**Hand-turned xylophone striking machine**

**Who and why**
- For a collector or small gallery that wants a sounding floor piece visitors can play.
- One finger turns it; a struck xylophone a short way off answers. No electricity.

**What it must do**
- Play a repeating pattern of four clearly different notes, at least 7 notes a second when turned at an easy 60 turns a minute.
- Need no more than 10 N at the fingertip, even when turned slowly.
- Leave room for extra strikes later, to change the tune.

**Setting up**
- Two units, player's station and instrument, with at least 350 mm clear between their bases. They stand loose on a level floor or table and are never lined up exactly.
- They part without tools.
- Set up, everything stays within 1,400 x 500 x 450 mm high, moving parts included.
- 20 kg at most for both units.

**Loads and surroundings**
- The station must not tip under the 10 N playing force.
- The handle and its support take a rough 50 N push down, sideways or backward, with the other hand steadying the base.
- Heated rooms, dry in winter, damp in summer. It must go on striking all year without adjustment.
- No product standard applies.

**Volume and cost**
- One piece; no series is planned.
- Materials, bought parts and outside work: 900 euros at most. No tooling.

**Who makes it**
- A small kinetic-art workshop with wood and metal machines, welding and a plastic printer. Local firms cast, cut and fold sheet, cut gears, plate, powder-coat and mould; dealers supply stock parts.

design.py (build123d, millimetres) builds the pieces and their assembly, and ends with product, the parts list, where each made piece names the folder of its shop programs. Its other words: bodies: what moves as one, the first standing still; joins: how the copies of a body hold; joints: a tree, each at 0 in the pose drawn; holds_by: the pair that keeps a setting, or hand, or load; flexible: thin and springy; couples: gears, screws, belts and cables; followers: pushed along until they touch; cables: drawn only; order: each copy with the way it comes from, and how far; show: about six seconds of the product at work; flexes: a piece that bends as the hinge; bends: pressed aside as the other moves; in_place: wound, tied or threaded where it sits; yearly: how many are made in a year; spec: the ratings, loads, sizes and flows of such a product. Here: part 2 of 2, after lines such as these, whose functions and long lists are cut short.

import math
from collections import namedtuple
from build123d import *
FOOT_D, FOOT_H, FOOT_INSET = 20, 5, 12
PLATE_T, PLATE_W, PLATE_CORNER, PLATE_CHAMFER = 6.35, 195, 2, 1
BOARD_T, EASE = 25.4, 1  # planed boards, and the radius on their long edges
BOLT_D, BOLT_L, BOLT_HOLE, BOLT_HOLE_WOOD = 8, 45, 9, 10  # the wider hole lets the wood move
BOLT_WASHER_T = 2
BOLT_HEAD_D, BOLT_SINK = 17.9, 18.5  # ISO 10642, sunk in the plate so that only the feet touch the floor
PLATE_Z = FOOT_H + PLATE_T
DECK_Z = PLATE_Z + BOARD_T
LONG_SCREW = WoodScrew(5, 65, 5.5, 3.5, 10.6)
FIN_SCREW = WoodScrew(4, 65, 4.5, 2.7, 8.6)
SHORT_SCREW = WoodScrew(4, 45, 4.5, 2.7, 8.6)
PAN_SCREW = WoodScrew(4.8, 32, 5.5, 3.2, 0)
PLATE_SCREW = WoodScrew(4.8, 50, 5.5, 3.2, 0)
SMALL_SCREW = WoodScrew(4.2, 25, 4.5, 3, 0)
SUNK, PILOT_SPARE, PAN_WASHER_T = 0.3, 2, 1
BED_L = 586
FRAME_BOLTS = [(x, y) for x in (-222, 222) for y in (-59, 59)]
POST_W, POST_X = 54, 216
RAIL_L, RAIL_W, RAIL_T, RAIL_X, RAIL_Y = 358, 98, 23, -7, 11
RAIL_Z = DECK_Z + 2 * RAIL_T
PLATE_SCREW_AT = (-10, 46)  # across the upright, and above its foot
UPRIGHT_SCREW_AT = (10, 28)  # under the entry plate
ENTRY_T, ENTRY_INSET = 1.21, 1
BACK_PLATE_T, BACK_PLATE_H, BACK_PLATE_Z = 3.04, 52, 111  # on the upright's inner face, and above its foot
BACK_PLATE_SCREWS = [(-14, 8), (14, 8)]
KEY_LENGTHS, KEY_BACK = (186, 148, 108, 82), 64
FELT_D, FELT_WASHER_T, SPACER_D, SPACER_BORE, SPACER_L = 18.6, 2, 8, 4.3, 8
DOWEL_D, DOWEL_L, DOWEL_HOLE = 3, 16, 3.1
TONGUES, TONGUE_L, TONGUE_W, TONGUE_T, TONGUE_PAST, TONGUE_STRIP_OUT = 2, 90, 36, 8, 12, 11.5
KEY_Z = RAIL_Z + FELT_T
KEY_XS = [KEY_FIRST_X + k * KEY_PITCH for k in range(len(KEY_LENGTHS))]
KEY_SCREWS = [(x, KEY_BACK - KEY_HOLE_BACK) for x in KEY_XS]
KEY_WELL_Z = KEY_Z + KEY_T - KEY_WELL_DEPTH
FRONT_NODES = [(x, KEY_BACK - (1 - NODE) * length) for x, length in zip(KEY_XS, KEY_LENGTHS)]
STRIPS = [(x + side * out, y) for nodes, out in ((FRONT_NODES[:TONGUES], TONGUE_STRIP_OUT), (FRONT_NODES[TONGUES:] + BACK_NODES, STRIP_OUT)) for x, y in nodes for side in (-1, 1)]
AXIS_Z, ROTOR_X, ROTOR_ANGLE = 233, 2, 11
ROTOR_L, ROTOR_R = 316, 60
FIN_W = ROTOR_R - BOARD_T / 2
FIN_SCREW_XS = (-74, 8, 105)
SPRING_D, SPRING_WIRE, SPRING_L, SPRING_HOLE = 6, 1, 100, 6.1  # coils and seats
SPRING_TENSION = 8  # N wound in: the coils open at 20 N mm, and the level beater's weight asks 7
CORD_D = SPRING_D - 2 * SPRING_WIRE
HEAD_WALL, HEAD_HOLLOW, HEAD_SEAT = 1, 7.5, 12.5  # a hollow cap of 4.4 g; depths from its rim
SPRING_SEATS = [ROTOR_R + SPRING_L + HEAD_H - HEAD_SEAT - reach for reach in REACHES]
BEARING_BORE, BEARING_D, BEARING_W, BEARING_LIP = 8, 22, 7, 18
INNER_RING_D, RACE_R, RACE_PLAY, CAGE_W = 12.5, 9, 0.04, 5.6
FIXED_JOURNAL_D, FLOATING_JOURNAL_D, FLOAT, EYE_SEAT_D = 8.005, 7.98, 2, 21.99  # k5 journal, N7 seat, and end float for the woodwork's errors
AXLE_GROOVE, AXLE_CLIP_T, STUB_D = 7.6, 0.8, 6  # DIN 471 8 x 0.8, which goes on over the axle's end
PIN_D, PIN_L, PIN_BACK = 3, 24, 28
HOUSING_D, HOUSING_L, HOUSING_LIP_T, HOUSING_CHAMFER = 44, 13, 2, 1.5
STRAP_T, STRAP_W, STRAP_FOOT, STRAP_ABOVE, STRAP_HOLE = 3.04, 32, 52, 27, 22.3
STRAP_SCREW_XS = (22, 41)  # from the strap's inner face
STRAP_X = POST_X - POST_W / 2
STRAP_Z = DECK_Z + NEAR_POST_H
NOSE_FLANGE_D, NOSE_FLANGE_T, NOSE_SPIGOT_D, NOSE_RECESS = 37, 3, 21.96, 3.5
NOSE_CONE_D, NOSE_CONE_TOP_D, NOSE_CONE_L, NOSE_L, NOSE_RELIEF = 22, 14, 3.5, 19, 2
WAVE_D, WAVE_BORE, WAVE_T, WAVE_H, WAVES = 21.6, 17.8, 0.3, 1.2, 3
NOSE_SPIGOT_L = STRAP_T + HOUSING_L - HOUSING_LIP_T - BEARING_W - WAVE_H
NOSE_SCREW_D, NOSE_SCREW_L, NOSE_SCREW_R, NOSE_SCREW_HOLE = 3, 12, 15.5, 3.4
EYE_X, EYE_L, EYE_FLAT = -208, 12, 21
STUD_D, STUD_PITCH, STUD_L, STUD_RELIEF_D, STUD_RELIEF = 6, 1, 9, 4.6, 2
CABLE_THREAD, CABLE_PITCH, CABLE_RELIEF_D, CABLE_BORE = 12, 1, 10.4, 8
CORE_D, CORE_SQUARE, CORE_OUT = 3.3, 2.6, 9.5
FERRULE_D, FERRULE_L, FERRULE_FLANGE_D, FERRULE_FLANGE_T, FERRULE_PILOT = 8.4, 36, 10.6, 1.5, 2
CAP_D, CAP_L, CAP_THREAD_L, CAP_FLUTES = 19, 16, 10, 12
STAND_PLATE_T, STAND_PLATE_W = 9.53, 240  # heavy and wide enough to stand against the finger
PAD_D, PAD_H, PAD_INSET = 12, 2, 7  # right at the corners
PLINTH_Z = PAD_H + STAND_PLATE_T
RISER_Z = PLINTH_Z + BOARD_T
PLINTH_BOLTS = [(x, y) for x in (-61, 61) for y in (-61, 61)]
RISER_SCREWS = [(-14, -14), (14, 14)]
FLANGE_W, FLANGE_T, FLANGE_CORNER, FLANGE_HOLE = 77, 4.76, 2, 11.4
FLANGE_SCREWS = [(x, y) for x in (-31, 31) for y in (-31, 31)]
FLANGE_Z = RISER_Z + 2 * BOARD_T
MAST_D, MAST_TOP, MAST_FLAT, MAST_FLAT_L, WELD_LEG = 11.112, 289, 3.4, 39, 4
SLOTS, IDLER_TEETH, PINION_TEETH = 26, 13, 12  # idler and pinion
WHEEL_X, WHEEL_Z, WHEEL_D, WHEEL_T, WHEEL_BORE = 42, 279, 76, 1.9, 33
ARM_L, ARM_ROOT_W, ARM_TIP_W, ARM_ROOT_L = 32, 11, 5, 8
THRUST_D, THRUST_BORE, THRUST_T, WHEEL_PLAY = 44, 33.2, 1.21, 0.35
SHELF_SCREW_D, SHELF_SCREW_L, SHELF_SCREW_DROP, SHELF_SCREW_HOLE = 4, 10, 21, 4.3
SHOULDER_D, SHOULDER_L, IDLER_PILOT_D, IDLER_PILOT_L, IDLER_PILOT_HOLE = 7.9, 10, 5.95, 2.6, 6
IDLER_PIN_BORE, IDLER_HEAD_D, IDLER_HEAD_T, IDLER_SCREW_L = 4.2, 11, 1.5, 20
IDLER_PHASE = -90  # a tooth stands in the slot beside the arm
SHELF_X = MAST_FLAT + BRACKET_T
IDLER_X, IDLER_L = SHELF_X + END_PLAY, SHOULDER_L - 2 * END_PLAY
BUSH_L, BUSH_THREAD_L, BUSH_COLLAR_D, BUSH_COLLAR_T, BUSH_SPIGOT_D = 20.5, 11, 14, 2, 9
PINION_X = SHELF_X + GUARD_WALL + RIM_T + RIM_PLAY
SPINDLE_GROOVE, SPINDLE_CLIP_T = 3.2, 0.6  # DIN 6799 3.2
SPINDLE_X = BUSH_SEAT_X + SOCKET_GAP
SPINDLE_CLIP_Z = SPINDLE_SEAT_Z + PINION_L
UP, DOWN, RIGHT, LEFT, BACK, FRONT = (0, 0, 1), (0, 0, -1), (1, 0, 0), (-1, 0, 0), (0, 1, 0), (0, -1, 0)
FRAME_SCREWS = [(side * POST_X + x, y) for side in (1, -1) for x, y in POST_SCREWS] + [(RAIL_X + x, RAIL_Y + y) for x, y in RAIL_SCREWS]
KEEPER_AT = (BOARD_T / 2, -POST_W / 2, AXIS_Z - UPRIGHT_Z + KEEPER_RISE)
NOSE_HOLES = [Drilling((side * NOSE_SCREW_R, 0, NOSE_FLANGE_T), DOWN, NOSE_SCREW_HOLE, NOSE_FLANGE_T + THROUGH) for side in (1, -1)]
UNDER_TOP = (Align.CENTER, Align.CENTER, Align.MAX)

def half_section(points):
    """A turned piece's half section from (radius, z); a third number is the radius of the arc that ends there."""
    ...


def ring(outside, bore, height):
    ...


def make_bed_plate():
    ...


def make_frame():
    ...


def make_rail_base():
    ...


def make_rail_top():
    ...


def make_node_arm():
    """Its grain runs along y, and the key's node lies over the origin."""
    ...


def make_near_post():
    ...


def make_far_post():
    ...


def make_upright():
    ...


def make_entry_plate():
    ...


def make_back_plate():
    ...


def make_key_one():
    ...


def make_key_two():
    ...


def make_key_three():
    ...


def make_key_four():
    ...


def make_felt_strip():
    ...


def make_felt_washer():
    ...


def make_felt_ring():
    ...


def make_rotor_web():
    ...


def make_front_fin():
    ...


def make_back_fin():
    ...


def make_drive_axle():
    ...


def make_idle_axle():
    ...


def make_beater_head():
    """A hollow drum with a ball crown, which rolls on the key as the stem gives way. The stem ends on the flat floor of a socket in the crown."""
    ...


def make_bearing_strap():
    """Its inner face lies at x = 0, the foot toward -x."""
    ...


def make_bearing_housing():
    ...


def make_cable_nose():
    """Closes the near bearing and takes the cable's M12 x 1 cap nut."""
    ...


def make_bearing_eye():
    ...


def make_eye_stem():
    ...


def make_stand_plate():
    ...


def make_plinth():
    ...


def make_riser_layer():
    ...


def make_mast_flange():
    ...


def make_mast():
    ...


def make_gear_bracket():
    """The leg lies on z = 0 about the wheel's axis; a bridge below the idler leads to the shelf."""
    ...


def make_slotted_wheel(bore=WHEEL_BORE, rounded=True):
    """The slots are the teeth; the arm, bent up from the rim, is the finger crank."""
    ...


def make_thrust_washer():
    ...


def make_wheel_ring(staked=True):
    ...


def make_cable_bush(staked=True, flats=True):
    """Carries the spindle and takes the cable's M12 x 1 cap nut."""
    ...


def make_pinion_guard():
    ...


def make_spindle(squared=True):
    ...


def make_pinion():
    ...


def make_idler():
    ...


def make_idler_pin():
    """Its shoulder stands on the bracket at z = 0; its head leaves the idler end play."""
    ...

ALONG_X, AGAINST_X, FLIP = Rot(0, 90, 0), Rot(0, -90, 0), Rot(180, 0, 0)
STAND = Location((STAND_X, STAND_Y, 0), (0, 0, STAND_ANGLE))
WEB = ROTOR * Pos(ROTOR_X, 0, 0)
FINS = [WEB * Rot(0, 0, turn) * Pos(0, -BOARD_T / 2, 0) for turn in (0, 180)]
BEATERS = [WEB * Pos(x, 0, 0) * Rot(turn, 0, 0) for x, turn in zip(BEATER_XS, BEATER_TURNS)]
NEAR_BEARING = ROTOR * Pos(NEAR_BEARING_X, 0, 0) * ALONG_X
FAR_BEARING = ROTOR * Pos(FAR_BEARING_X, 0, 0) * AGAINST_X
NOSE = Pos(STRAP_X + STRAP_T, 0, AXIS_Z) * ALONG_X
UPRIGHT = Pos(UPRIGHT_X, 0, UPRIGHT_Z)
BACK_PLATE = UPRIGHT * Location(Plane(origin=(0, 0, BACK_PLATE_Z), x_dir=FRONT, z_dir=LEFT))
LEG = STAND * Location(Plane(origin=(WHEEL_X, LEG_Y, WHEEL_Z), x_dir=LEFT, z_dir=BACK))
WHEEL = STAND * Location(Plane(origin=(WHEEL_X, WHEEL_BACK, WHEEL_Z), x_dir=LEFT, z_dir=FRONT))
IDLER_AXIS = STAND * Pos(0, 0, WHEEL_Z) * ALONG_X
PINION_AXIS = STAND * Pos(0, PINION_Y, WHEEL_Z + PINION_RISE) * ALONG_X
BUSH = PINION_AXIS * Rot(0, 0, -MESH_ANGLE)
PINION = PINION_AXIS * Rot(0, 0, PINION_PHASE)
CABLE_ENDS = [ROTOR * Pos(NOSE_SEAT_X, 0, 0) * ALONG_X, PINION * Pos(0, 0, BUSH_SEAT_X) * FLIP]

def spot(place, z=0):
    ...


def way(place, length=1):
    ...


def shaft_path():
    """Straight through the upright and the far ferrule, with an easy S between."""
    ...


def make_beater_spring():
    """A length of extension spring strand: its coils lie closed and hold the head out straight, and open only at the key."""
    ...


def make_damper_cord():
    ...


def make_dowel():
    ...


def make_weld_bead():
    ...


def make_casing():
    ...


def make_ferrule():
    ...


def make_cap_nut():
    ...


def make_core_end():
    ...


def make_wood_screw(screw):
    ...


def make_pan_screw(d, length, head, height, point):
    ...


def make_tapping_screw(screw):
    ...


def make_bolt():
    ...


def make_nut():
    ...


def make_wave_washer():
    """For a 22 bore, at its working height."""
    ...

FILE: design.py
def make_circlip():
    """DIN 471 8 x 0.8, as it sits in its groove."""
    r, back, lug, lug_w, gap = AXLE_GROOVE / 2, 1.5, 3.2, 2.4, 1.8
    across = (gap + lug_w) / 2
    with BuildPart() as clip:
        with BuildSketch():
            with Locations((0, 0.2 * back)):
                Circle(r + 0.8 * back)
            with Locations((-across, -0.6 * r), (across, -0.6 * r)):
                Rectangle(lug_w, r + lug, align=(Align.CENTER, Align.MAX))
            Circle(r + lug, mode=Mode.INTERSECT)
            Circle(r, mode=Mode.SUBTRACT)
            Rectangle(gap, r + 2 * lug, align=(Align.CENTER, Align.MAX), mode=Mode.SUBTRACT)
            with Locations((-across, -r - lug / 2), (across, -r - lug / 2)):
                Circle(0.6, mode=Mode.SUBTRACT)
        extrude(amount=AXLE_CLIP_T)
    return clip.part


def make_e_clip(groove, outside, thickness):
    with BuildPart() as clip:
        with BuildSketch():
            Circle(outside / 2)
            Circle(groove / 2, mode=Mode.SUBTRACT)
            Rectangle(outside, 0.85 * groove, align=(Align.MIN, Align.CENTER), mode=Mode.SUBTRACT)
        extrude(amount=thickness)
    return clip.part


def make_spring_pin():
    with BuildPart() as pin:
        Cylinder(PIN_D / 2, PIN_L)
        chamfer(pin.edges().filter_by(GeomType.CIRCLE), 0.3)
        Hole(PIN_D / 2 - 0.6)
        Box(0.36, PIN_D, PIN_L, align=(Align.CENTER, Align.MAX, Align.CENTER), mode=Mode.SUBTRACT)
    return pin.part


def race(radius, half_width):
    """A zone of the sphere about the bearing's middle: its radius at the two edges, and their heights."""
    return math.sqrt(radius**2 - half_width**2), BEARING_W / 2 - half_width, BEARING_W / 2 + half_width


def make_inner_ring():
    bore, land, balls = BEARING_BORE / 2, INNER_RING_D / 2, RACE_R - RACE_PLAY
    edge, low, high = race(balls, CAGE_W / 2)
    with BuildPart() as inner:
        revolve(half_section([(bore, 0), (land, 0), (land, low), (edge, low), (edge, high, -balls), (land, high), (land, BEARING_W), (bore, BEARING_W)]), Axis.Z)
    return inner.part


def make_outer_ring():
    """Its race is a sphere, in which the inner ring can tilt."""
    r, (edge, low, high) = BEARING_D / 2, race(RACE_R, BEARING_W / 2)
    with BuildPart() as outer:
        revolve(half_section([(r - 0.3, low), (r, low + 0.3), (r, high - 0.3), (r - 0.3, high), (edge, high), (edge, low, RACE_R)]), Axis.Z)
    return outer.part


def make_foot(d, height):
    with BuildPart() as foot:
        Cone(0.42 * d, d / 2, height, align=UNDER_TOP)
    return foot.part


def corners(length, width, inset):
    return [(x * (length / 2 - inset), y * (width / 2 - inset)) for x in (-1, 1) for y in (-1, 1)]


if __name__ == "__main__":
    foot, pad, bolt, nut, bolt_washer = make_foot(FOOT_D, FOOT_H), make_foot(PAD_D, PAD_H), make_bolt(), make_nut(), ring(24, 8.4, BOLT_WASHER_T)
    long_screw, fin_screw, short_screw = make_wood_screw(LONG_SCREW), make_wood_screw(FIN_SCREW), make_wood_screw(SHORT_SCREW)
    pan_screw, small_screw, pan_washer = make_tapping_screw(PAN_SCREW), make_tapping_screw(SMALL_SCREW), ring(15, 5.3, PAN_WASHER_T)
    nose_screw = make_pan_screw(NOSE_SCREW_D, NOSE_SCREW_L, 5.6, 2.4, 0.4)
    felt_strip, felt_washer, felt_ring = make_felt_strip(), make_felt_washer(), make_felt_ring()
    node_arm, dowel, spacer = make_node_arm(), make_dowel(), ring(SPACER_D, SPACER_BORE, SPACER_L)
    spring, cord, head, pin, riser = make_beater_spring(), make_damper_cord(), make_beater_head(), make_spring_pin(), make_riser_layer()
    inner_ring, outer_ring, axle_clip = make_inner_ring(), make_outer_ring(), make_circlip()
    ferrule, cap_nut, core_end = make_ferrule(), make_cap_nut(), make_core_end()

    bolt_heads = [Pos(x, y, FOOT_H) for x, y in FRAME_BOLTS] + [STAND * Pos(x, y, PAD_H) for x, y in PLINTH_BOLTS]
    bolt_seats = [Pos(x, y, DECK_Z) for x, y in FRAME_BOLTS] + [STAND * Pos(x, y, RISER_Z) for x, y in PLINTH_BOLTS]
    from_below = [Pos(x, y, PLATE_Z) for x, y in FRAME_SCREWS] + [STAND * Pos(x, y, PLINTH_Z) for x, y in RISER_SCREWS]
    key_places = [Pos(x, KEY_BACK, KEY_Z) for x in KEY_XS]
    key_seats = [Pos(x, y, RAIL_Z + SPACER_L) for x, y in KEY_SCREWS]
    strap_seats = [Pos(STRAP_X + x, 0, STRAP_Z + STRAP_T) for x in STRAP_SCREW_XS]
    pan_seats = [seat * Pos(0, 0, PAN_WASHER_T) for seat in strap_seats] + [STAND * Pos(x, y, FLANGE_Z + FLANGE_T) for x, y in FLANGE_SCREWS]
    small_seats = [seat * Pos(0, 0, PAN_WASHER_T) for seat in key_seats] + [BACK_PLATE * Pos(x, y, BACK_PLATE_T) for x, y in BACK_PLATE_SCREWS]
    stem_feet = [place * Pos(0, 0, ROTOR_R - depth) for place, depth in zip(BEATERS, SPRING_SEATS)]
    bearings = [NEAR_BEARING, FAR_BEARING]
    TO_FRONT = Rot(90, 0, 0)

    assembly = Compound(children=[
        Pos(0, 0, FOOT_H) * make_bed_plate(),  # Bed plate-1
        Pos(0, 0, PLATE_Z) * make_frame(),  # Frame-1
        Pos(RAIL_X, RAIL_Y, DECK_Z) * make_rail_base(),  # Rail base-1
        Pos(RAIL_X, RAIL_Y, DECK_Z + RAIL_T) * make_rail_top(),  # Rail top-1
        *[Pos(x, y, RAIL_Z - TONGUE_T) * node_arm for x, y in FRONT_NODES[:TONGUES]],  # Node arm
        Pos(POST_X, 0, DECK_Z) * make_near_post(),  # Near post-1
        Pos(-POST_X, 0, DECK_Z) * make_far_post(),  # Far post-1
        UPRIGHT * make_upright(),  # Upright-1
        UPRIGHT * Location(Plane.YZ.offset(BOARD_T)) * make_entry_plate(),  # Entry plate-1
        BACK_PLATE * make_back_plate(),  # Back plate-1
        UPRIGHT * Pos(BOARD_T + ENTRY_T, *PLATE_SCREW_AT) * ALONG_X * make_tapping_screw(PLATE_SCREW),  # Plate screw-1
        UPRIGHT * Pos(BOARD_T - SUNK, *UPRIGHT_SCREW_AT) * ALONG_X * short_screw,  # Short screw-1
        UPRIGHT * Pos(KEEPER_AT) * Pos(0, SUNK, 0) * TO_FRONT * short_screw,  # Short screw-2
        key_places[0] * make_key_one(),  # Key one-1
        key_places[1] * make_key_two(),  # Key two-1
        key_places[2] * make_key_three(),  # Key three-1
        key_places[3] * make_key_four(),  # Key four-1
        *[Pos(x, y, RAIL_Z) * felt_strip for x, y in STRIPS],  # Felt strip
        *[Pos(x, y, RAIL_Z - TONGUE_T) * dowel for x, y in FRONT_NODES],  # Key pin
        *[Pos(x, y, z) * felt_ring for z in (RAIL_Z, KEY_Z) for x, y in FRONT_NODES],  # Felt ring
        *[Pos(x, y, RAIL_Z) * spacer for x, y in KEY_SCREWS],  # Key spacer
        *[Pos(x, y, KEY_WELL_Z) * felt_washer for x, y in KEY_SCREWS],  # Felt washer
        *[seat * pan_washer for seat in key_seats + strap_seats],  # Pan washer
        *[seat * small_screw for seat in small_seats],  # Small screw
        *[seat * pan_screw for seat in pan_seats],  # Pan screw
        Pos(STRAP_X, 0, STRAP_Z) * Rot(0, 0, 180) * make_bearing_strap(),  # Bearing strap-1
        Pos(STRAP_X - HOUSING_L, 0, AXIS_Z) * ALONG_X * make_bearing_housing(),  # Bearing housing-1
        NOSE * Pos(0, 0, -NOSE_SPIGOT_L - WAVE_H) * make_wave_washer(),  # Wave washer-1
        NOSE * make_cable_nose(),  # Cable nose-1
        *[NOSE * Pos(hole.at) * nose_screw for hole in NOSE_HOLES],  # Nose screw
        Pos(EYE_X - EYE_L / 2, 0, AXIS_Z) * ALONG_X * make_bearing_eye(),  # Bearing eye-1
        Pos(EYE_X, 0, AXIS_Z - EYE_FLAT) * make_eye_stem(),  # Eye stem-1
        *[place * outer_ring for place in bearings],  # Outer ring
        *[place * inner_ring for place in bearings],  # Inner ring
        NEAR_BEARING * Pos(0, 0, BEARING_W) * axle_clip,  # Axle clip-1
        FAR_BEARING * Pos(0, 0, BEARING_W + FLOAT) * axle_clip,  # Axle clip-2
        WEB * make_rotor_web(),  # Rotor web-1
        FINS[0] * make_front_fin(),  # Front fin-1
        FINS[1] * make_back_fin(),  # Back fin-1
        *[place * Pos(x, SUNK - FIN_W, 0) * TO_FRONT * fin_screw for place in FINS for x in FIN_SCREW_XS],  # Fin screw
        NEAR_BEARING * make_drive_axle(),  # Drive axle-1
        FAR_BEARING * Pos(0, 0, -FLOAT) * make_idle_axle(),  # Idle axle-1
        *[WEB * Pos(side * (ROTOR_L / 2 - PIN_BACK), 0, 0) * TO_FRONT * pin for side in (1, -1)],  # Axle pin
        *[place * spring for place in stem_feet],  # Beater spring
        *[place * cord for place in stem_feet],  # Damper cord
        *[place * Pos(0, 0, SPRING_L - HEAD_SEAT) * head for place in stem_feet],  # Beater head
        make_casing(),  # Casing-1
        *[place * ferrule for place in CABLE_ENDS],  # Ferrule
        *[place * cap_nut for place in CABLE_ENDS],  # Cap nut
        *[place * core_end for place in CABLE_ENDS],  # Core end
        STAND * Pos(0, 0, PAD_H) * make_stand_plate(),  # Stand plate-1
        STAND * Pos(0, 0, PLINTH_Z) * make_plinth(),  # Plinth-1
        *[STAND * Pos(0, 0, z) * riser for z in (RISER_Z, RISER_Z + BOARD_T)],  # Riser layer
        STAND * Pos(0, 0, FLANGE_Z) * make_mast_flange(),  # Mast flange-1
        STAND * Pos(0, 0, FLANGE_Z) * make_mast(),  # Mast-1
        STAND * Pos(0, 0, FLANGE_Z + FLANGE_T) * make_weld_bead(),  # Weld bead-1
        LEG * make_gear_bracket(),  # Gear bracket-1
        LEG * Pos(0, 0, -THRUST_T) * make_thrust_washer(),  # Thrust washer-1
        LEG * make_wheel_ring(),  # Wheel ring-1
        WHEEL * make_slotted_wheel(),  # Slotted wheel-1
        IDLER_AXIS * Pos(0, 0, IDLER_X) * Rot(0, 0, IDLER_PHASE) * make_idler(),  # Idler-1
        IDLER_AXIS * Pos(0, 0, SHELF_X) * make_idler_pin(),  # Idler pin-1
        IDLER_AXIS * Pos(0, 0, SHELF_X + SHOULDER_L + IDLER_HEAD_T) * make_pan_screw(SHELF_SCREW_D, IDLER_SCREW_L, 8, 3.1, 0.5),  # Idler screw-1
        IDLER_AXIS * Pos(SHELF_SCREW_DROP, 0, SHELF_X) * make_pan_screw(SHELF_SCREW_D, SHELF_SCREW_L, 8, 3.1, 0.5),  # Shelf screw-1
        BUSH * Pos(0, 0, MAST_FLAT) * make_cable_bush(),  # Cable bush-1
        BUSH * Pos(0, 0, SHELF_X) * make_pinion_guard(),  # Pinion guard-1
        PINION * Pos(0, 0, SPINDLE_X) * make_spindle(),  # Spindle-1
        PINION * Pos(0, 0, PINION_X) * make_pinion(),  # Pinion-1
        PINION * Pos(0, 0, SPINDLE_X + SPINDLE_CLIP_Z) * make_e_clip(SPINDLE_GROOVE, 7, SPINDLE_CLIP_T),  # Spindle clip-1
        *[place * Pos(0, 0, SUNK) * FLIP * long_screw for place in from_below],  # Long screw
        *[place * Pos(0, 0, (BOLT_SINK - BOLT_HEAD_D) / 2) * FLIP * bolt for place in bolt_heads],  # Bolt
        *[place * bolt_washer for place in bolt_seats],  # Bolt washer
        *[place * Pos(0, 0, BOLT_WASHER_T) * nut for place in bolt_seats],  # Nut
        *[Pos(x, y, FOOT_H) * foot for x, y in corners(BED_L, PLATE_W, FOOT_INSET)],  # Foot
        *[STAND * Pos(x, y, PAD_H) * pad for x, y in corners(STAND_PLATE_W, STAND_PLATE_W, PAD_INSET)],  # Stand foot
    ])


def made(name, material, finish, **more):
    return {name: {"folder": name.lower().replace(" ", "_"), "material": material, "finish": finish, **more}}


def thread(male, d, pitch, start, end):
    return {"male": male, "d": d, "pitch": pitch, "from": start, "to": end}


def copies(name, first, last):
    return [f"{name}-{k}" for k in range(first, last + 1)]


def put(names, direction, travel):
    return {"put": [names] if isinstance(names, str) else names, "from": list(direction), "travel": travel}


def first(name):
    return {"put": [name]}


def hinge(name, place, on="ground"):
    return {"name": name, "type": "hinge", "on": on, "moves": name, "at": list(spot(place)), "axis": list(way(place))}


STEEL, STRONG_STEEL, FREE_STEEL = "mild steel S235", "structural steel S355", "free-cutting steel 11SMnPb30"
BLACK, ZINC, NICKEL = "blackened steel", "zinc steel", "nickel"
KEYS = ["Key one", "Key two", "Key three", "Key four"]
OUT, AFT = way(PINION_AXIS), way(LEG)  # the stand's right and back
CORE = shaft_path()
# Turning takes 2 N at speed, and up to 7 when creeping through a strike; the stand alone bears 17 at the worst slant.
FINGER = 50  # N, a finger's full force on the arm, with the other hand on the plinth
BEARING = {"bought": f"self-aligning ball bearing 108, {BEARING_BORE} x {BEARING_D} x {BEARING_W}", "material": "bearing steel 100Cr6", "finish": "steel"}
STRIP_SEATS = ["Node arm-1"] * 2 + ["Node arm-2"] * 2 + ["Rail top-1"] * 12
STEM_SEATS = ["Back fin-1", "Rotor web-1", "Front fin-1", "Rotor web-1"]
PIN_SEATS = ["Node arm-1", "Node arm-2", "Rail top-1", "Rail top-1"]

product = {
    "name": "Hand-turned xylophone striking machine",
    "yearly": 1,  # a one-off sculpture
    "pieces": {
        **made("Bed plate", STEEL, BLACK),
        **made("Frame", "spruce", "spruce"),
        **made("Rail base", "pine", "pine"),
        **made("Rail top", "walnut", "walnut"),
        **made("Node arm", "walnut", "walnut"),
        **made("Near post", "pine", "pine"),
        **made("Far post", "pine", "pine"),
        **made("Upright", "oak", "oak"),
        **made("Entry plate", "aluminium 5052-H32", "aluminium"),
        **made("Back plate", "aluminium 5052-H32", "aluminium"),
        **{name: piece for bar in KEYS for name, piece in made(bar, STEEL, BLACK).items()},
        **made("Felt strip", "felt", "black felt"),
        **made("Felt washer", "felt", "black felt"),
        **made("Felt ring", "felt", "black felt"),
        **made("Bearing strap", STEEL, BLACK),
        **made("Bearing housing", FREE_STEEL, BLACK),
        **made("Cable nose", FREE_STEEL, ZINC, threads=[thread(True, CABLE_THREAD, CABLE_PITCH, [0, 0, NOSE_L], [0, 0, NOSE_FLANGE_T + NOSE_CONE_L + NOSE_RELIEF])]),
        **made("Bearing eye", FREE_STEEL, ZINC, threads=[thread(False, STUD_D, STUD_PITCH, [EYE_FLAT, 0, EYE_L / 2], [BEARING_D / 2, 0, EYE_L / 2])]),
        **made("Eye stem", FREE_STEEL, ZINC, threads=[thread(True, STUD_D, STUD_PITCH, [0, 0, STUD_L], [0, 0, STUD_RELIEF])]),
        **made("Rotor web", "pine", "pine"),
        **made("Front fin", "spruce", "spruce"),
        **made("Back fin", "spruce", "spruce"),
        **made("Drive axle", FREE_STEEL, "steel"),
        **made("Idle axle", FREE_STEEL, "steel"),
        **made("Beater head", "aluminium 6061-T6", "aluminium"),
        **made("Stand plate", STEEL, BLACK),
        **made("Plinth", "spruce", "spruce"),
        **made("Riser layer", "oak", "oak"),
        **made("Mast flange", STEEL, BLACK),
        **made("Mast", STEEL, BLACK),
        **made("Gear bracket", STRONG_STEEL, BLACK),
        **made("Slotted wheel", STRONG_STEEL, ZINC),
        **made("Thrust washer", "phosphor bronze", "bronze"),
        **made("Wheel ring", "phosphor bronze", NICKEL, set=True),
        **made("Cable bush", STEEL, ZINC, set=True, threads=[thread(True, CABLE_THREAD, CABLE_PITCH, [0, 0, -BUSH_L], [0, 0, BUSH_THREAD_L - BUSH_L])]),
        **made("Pinion guard", FREE_STEEL, ZINC),
        **made("Spindle", "brass C360", "brass"),
        **made("Pinion", "acetal (POM)", "black plastic"),
        **made("Idler", "acetal (POM)", "black plastic"),
        **made("Idler pin", FREE_STEEL, "steel"),
        "Beater spring": {"bought": f"close-wound extension spring strand {SPRING_WIRE} x {SPRING_D}, initial tension {SPRING_TENSION} N, ends ground to {SPRING_L}",
                          "material": "spring steel", "finish": "steel", "grams": 9.7},
        "Damper cord": {"bought": f"O-ring cord {CORD_D}, NBR 90 Shore A, cut to {SPRING_L}", "material": "rubber NBR", "finish": "black rubber", "grams": 1.6},
        "Weld bead": {"bought": f"MIG filler wire G3Si1, laid as a {WELD_LEG} mm fillet", "material": "mild steel", "finish": BLACK, "grams": 3},
        "Casing": {"bought": "speedometer cable casing 7 x 4, wound steel in a PVC sheath", "material": "PVC", "finish": "#9a9e98 plastic", "grams": 65, "flexible": True},
        "Ferrule": {"bought": "speedometer cable ferrule for a 7 casing, nickel-plated brass", "material": "brass C260", "finish": NICKEL, "grams": 7},
        "Cap nut": {"bought": "speedometer cable cap nut M12x1, fluted", "material": "PA6", "finish": "black plastic", "grams": 3,
                    "threads": [thread(False, CABLE_THREAD, CABLE_PITCH, [0, 0, -CAP_THREAD_L], [0, 0, FERRULE_FLANGE_T])]},
        "Core end": {"bought": "two-way speedometer cable core 3.3, its end pressed 2.6 square", "material": "spring steel", "finish": "steel", "grams": 1},
        "Inner ring": {**BEARING, "grams": 6.5},
        "Outer ring": {**BEARING, "grams": 7.5},
        "Wave washer": {"bought": f"wave spring washer for bearing 608, {WAVE_D} x {WAVE_BORE} x {WAVE_T}, 30 N", "material": "spring steel", "finish": "bright steel", "grams": 0.277, "flexible": True},
        "Axle clip": {"bought": "shaft circlip DIN 471 8 x 0.8, groove 7.6 x 0.9", "material": "spring steel", "finish": BLACK, "grams": 0.235, "flexible": True},
        "Spindle clip": {"bought": "DIN6799 3.2"},
        "Axle pin": {"bought": "steel roll pin 3 x 24", "material": "spring steel", "finish": BLACK, "grams": 0.8},
        "Key pin": {"bought": f"ISO2338 {DOWEL_D}x{DOWEL_L}"},
        "Key spacer": {"bought": f"round spacer M4 x {SPACER_L}, bore {SPACER_BORE}, outside {SPACER_D}, nylon", "material": "PA6", "finish": "natural white nylon", "grams": 0.326},
        "Idler screw": {"bought": f"ISO7045 M{SHELF_SCREW_D}x{IDLER_SCREW_L}"},
        "Shelf screw": {"bought": f"ISO7045 M{SHELF_SCREW_D}x{SHELF_SCREW_L}"},
        "Nose screw": {"bought": f"ISO7045 M{NOSE_SCREW_D}x{NOSE_SCREW_L}"},
        "Long screw": {"bought": f"WOOD {LONG_SCREW.d}x{LONG_SCREW.length}"},
        "Fin screw": {"bought": f"WOOD {FIN_SCREW.d}x{FIN_SCREW.length}"},
        "Short screw": {"bought": f"WOOD {SHORT_SCREW.d}x{SHORT_SCREW.length}"},
        "Pan screw": {"bought": f"TAPPING {PAN_SCREW.d}x{PAN_SCREW.length}", "finish": ZINC},
        "Plate screw": {"bought": f"TAPPING {PLATE_SCREW.d}x{PLATE_SCREW.length}", "finish": ZINC},
        "Small screw": {"bought": f"TAPPING {SMALL_SCREW.d}x{SMALL_SCREW.length}", "finish": ZINC},
        "Pan washer": {"bought": "large or penny washer ISO7093 M5, 15 x 1, zinc steel", "material": "mild steel", "finish": ZINC, "grams": 1.2},
        "Bolt": {"bought": f"ISO10642 M{BOLT_D}x{BOLT_L}", "finish": ZINC},
        "Bolt washer": {"bought": "large or penny washer ISO7093 M8, 24 x 2, zinc steel", "material": "mild steel", "finish": ZINC, "grams": 6.2},
        "Nut": {"bought": f"ISO4032 M{BOLT_D}", "finish": ZINC},
        "Foot": {"bought": f"FOOT {FOOT_D}x{FOOT_H}"},
        "Stand foot": {"bought": f"FOOT {PAD_D}x{PAD_H}"},
    },
    "bodies": {
        "ground": ["Bed plate-1"],
        "wheel": ["Slotted wheel-1"],
        "idler": ["Idler-1"],
        "pinion": ["Pinion-1", "Spindle-1", "Spindle clip-1", "Core end-2"],
        "rotor": ["Rotor web-1", "Front fin-1", "Back fin-1", "Drive axle-1", "Idle axle-1", "Core end-1", *copies("Fin screw", 1, 6), *copies("Axle pin", 1, 2),
                  *copies("Inner ring", 1, 2), *copies("Axle clip", 1, 2)],
        **{f"beater {k}": [f"Beater spring-{k}", f"Damper cord-{k}", f"Beater head-{k}"] for k in range(1, 5)},
    },
    # Medium threadlocker goes on every machine thread but the cap nuts; wheel, idler, spindle and core run in grease.
    "joins": [
        ["Rail base-1", "Rail top-1", "glue"], ["Riser layer-1", "Riser layer-2", "glue"], ["Eye stem-1", "Far post-1", "glue"],
        *[[name, "Rail top-1", "glue"] for name in copies("Node arm", 1, TONGUES)],
        *[[f"Felt strip-{k}", seat, "glue"] for k, seat in enumerate(STRIP_SEATS, 1)],
        *[[f"Key pin-{k}", seat, "glue"] for k, seat in enumerate(PIN_SEATS, 1)],
        *[[f"Felt ring-{k}", pin, "glue"] for k, pin in enumerate(copies("Key pin", 1, 4) * 2, 1)],
        *[[f"{name}-{k}", f"Beater spring-{k}", "glue"] for name in ("Damper cord", "Beater head") for k in range(1, 5)],
        *[[name, "Bed plate-1", "glue"] for name in copies("Foot", 1, 4)],
        *[[name, "Stand plate-1", "glue"] for name in copies("Stand foot", 1, 4)],
        *[[name, "Rotor web-1", "glue"] for name in ("Front fin-1", "Back fin-1", "Drive axle-1", "Idle axle-1")],
        *[[name, seat, "glue"] for name, seat in zip(copies("Beater spring", 1, 4), STEM_SEATS)],
        *[[f"{name}-{k}", shaft, how] for k, shaft in ((1, "Drive axle-1"), (2, "Idle axle-1")) for name, how in (("Axle pin", "press"), ("Axle clip", "snap"))],
        ["Inner ring-1", "Drive axle-1", "press"], ["Outer ring-2", "Bearing eye-1", "press"],
        ["Spindle clip-1", "Spindle-1", "snap"],
        ["Mast-1", "Mast flange-1", "weld"], ["Weld bead-1", "Mast flange-1", "weld"],  # MIG fillet all round
        ["Cable bush-1", "Pinion guard-1", "stake"], ["Wheel ring-1", "Gear bracket-1", "stake"],
        *[[name, "Casing-1", "crimp"] for name in copies("Ferrule", 1, 2)],
    ],
    "joints": [{**hinge("wheel", LEG), "holds_by": "hand"}, hinge("idler", IDLER_AXIS), hinge("pinion", PINION_AXIS), hinge("rotor", NEAR_BEARING),
               *[{**hinge(f"beater {k}", place * Pos(0, 0, ROTOR_R) * ALONG_X, "rotor"), "range": [-35, 0], "flexes": f"Beater spring-{k}"} for k, place in enumerate(BEATERS, 1)]],
    "couples": [
        {"follows": "idler", "drive": "wheel", "ratio": -SLOTS / IDLER_TEETH, "between": ["Idler-1", "Slotted wheel-1"]},
        {"follows": "pinion", "drive": "idler", "ratio": -IDLER_TEETH / PINION_TEETH, "between": ["Pinion-1", "Idler-1"]},
        {"follows": "rotor", "drive": "pinion", "ratio": 1, "cable": True},  # the core is twisted, not pulled, and turns in square sockets
    ],
    "bends": [[f"Damper cord-{k}", seat] for k, seat in enumerate(STEM_SEATS, 1)],  # the cord's foot stays in the socket, and the rest bows with its strand
    "followers": [{"joint": f"beater {k}", "between": [f"Beater head-{k}", f"{bar}-1"], "toward": 1} for k, bar in enumerate(KEYS, 1)],

    # There is no electric supply: a finger on the wheel's arm drives it all. The one cable is the shaft's wire core.
    "cables": [{"d": CORE_D, "finish": "steel", "through": [[body, list(CORE @ (k / 16)), list(CORE % (k / 16))] for k, body in enumerate(["rotor", *["ground"] * 15, "pinion"])]}],
    "order": [
        # The cord is stretched thin to go in. Each head is pushed home on its strand, and each strand to the floor of its socket.
        *[{"group": f"stem {k}", "steps": [first(f"Beater spring-{k}"), put(f"Damper cord-{k}", way(place), 105), put(f"Beater head-{k}", way(place), 15)]} for k, place in enumerate(BEATERS, 1)],
        {"group": "rotor", "steps": [
            first("Rotor web-1"), put("Drive axle-1", RIGHT, 50), put("Idle axle-1", LEFT, 50), put(copies("Axle pin", 1, 2), way(BEATERS[2]), 30),
            put("Front fin-1", way(BEATERS[2]), 20), put(copies("Fin screw", 1, 3), way(BEATERS[2]), 70),
            put("Back fin-1", way(BEATERS[0]), 20), put(copies("Fin screw", 4, 6), way(BEATERS[0]), 70),
            *[put(f"@stem {k}", way(place), 25) for k, place in enumerate(BEATERS, 1)],
            put("Bearing housing-1", RIGHT, 40), put(["Inner ring-1", "Outer ring-1"], RIGHT, 35), put("Axle clip-1", RIGHT, 30)]},
        {"group": "far post", "steps": [first("Bearing eye-1"), put(["Inner ring-2", "Outer ring-2"], RIGHT, 15), put("Eye stem-1", DOWN, 12), put("Far post-1", DOWN, 50)]},
        {"group": "mast", "steps": [first("Mast flange-1"), put("Mast-1", UP, 10), {"put": ["Weld bead-1"], "in_place": "poured"}]},  # the filler is laid molten
        {"group": "gear head", "steps": [
            first("Gear bracket-1"), put("Pinion guard-1", UP, 30), put("Cable bush-1", -OUT, 10),
            put("Thrust washer-1", -AFT, 10), put("Slotted wheel-1", -AFT, 10), put("Wheel ring-1", -AFT, 12)]},
        {"group": "stand", "steps": [
            first("Plinth-1"), put("Riser layer-1", UP, 10), put("Riser layer-2", UP, 10), put(copies("Long screw", 7, 8), DOWN, 70),
            put("Stand plate-1", DOWN, 10), put(copies("Bolt", 5, 8), DOWN, 50), put(copies("Bolt washer", 5, 8), UP, 20), put(copies("Nut", 5, 8), UP, 20), put(copies("Stand foot", 1, 4), DOWN, 10),
            put("@mast", UP, 10), put(copies("Pan screw", 3, 6), UP, 35),
            put("@gear head", UP, 60), put("Shelf screw-1", OUT, 15), {"put": ["Idler-1"], "path": [list((AFT - Vector(0, 0, 0.3)) * 3), list((AFT - Vector(0, 0, 0.6)) * 40)]},
            put("Idler pin-1", OUT, 20), put("Idler screw-1", OUT, 25),
            put("Spindle-1", -OUT, 40), {"put": ["Pinion-1"], "path": [list(OUT * 13.5), list(AFT * 35)]}, {"put": ["Spindle clip-1"], "path": [list(PINION.x_axis.direction * -6), list(OUT * 15)]}]},
        {"group": "upright", "steps": [first("Upright-1"), put("Back plate-1", LEFT, 10), put(copies("Small screw", 5, 6), LEFT, 30)]},
        {"group": "near cable end", "steps": [first("Ferrule-1"), put("Cap nut-1", RIGHT, 50)]},
        {"group": "far cable end", "steps": [first("Ferrule-2"), put("Cap nut-2", -OUT, 50)]},
        {"group": "cable", "steps": [first("Casing-1"), put("@near cable end", LEFT, 35), put("@far cable end", OUT, 35)]},
        first("Frame-1"), put("Rail base-1", UP, 10), put("Rail top-1", UP, 10), put("Near post-1", UP, 10), put([*copies("Long screw", 1, 2), *copies("Long screw", 5, 6)], DOWN, 70),
        put("Bearing strap-1", UP, 10), put(copies("Pan washer", 5, 6), UP, 10), put(copies("Pan screw", 1, 2), UP, 35),
        put(copies("Node arm", 1, TONGUES), UP, 15), put(copies("Key pin", 1, 4), UP, 15),
        put([*copies("Felt strip", 1, len(STRIPS)), *copies("Felt ring", 1, 4), *copies("Key spacer", 1, 4)], UP, 15), put(copies("Felt ring", 5, 8), UP, 15),
        put([f"{bar}-1" for bar in KEYS], UP, 10),
        put(copies("Felt washer", 1, 4), UP, 10), put(copies("Pan washer", 1, 4), UP, 10), put(copies("Small screw", 1, 4), UP, 30),
        put("@rotor", LEFT, 25), put("Wave washer-1", RIGHT, 30), put("Cable nose-1", RIGHT, 30), put(copies("Nose screw", 1, 2), RIGHT, 15),
        put("@far post", LEFT, 20), put(copies("Long screw", 3, 4), DOWN, 70), put("Axle clip-2", LEFT, 15),
        put("Bed plate-1", DOWN, 10), put(copies("Bolt", 1, 4), DOWN, 50), put(copies("Bolt washer", 1, 4), UP, 20), put(copies("Nut", 1, 4), UP, 20), put(copies("Foot", 1, 4), DOWN, 10),
        put("Core end-1", RIGHT, 20), put("@cable", RIGHT, 25), put("Core end-2", OUT, 20), put("@stand", OUT, 25),
        {"put": ["@upright"], "path": [[8, 0, 0], [0, 0, -50]]}, put("Short screw-1", RIGHT, 50), put("Short screw-2", FRONT, 50), put("Entry plate-1", DOWN, 50), put("Plate screw-1", RIGHT, 55),
    ],
    "show": [{"move": {"wheel": 720}, "seconds": 2, "steady": True}, {"move": {"wheel": 2160}, "seconds": 4, "steady": True}],  # 60 rpm, an easy pace for a finger
    "spec": {
        "grams": 18000,
        "work": [{"drive": "wheel", "by": "finger", "out": "rotor", "travel": 360 * SLOTS / PINION_TEETH, "newtons": 95}],  # N mm at a strike
        "loads": [{"on": "Slotted wheel-1", "newtons": FINGER, "way": list(direction), "at": list(spot(WHEEL * Pos(WHEEL_D / 2 + WHEEL_T, 0, 0), ARM_L / 2))} for direction in (Vector(DOWN), OUT, AFT)],
    },
}
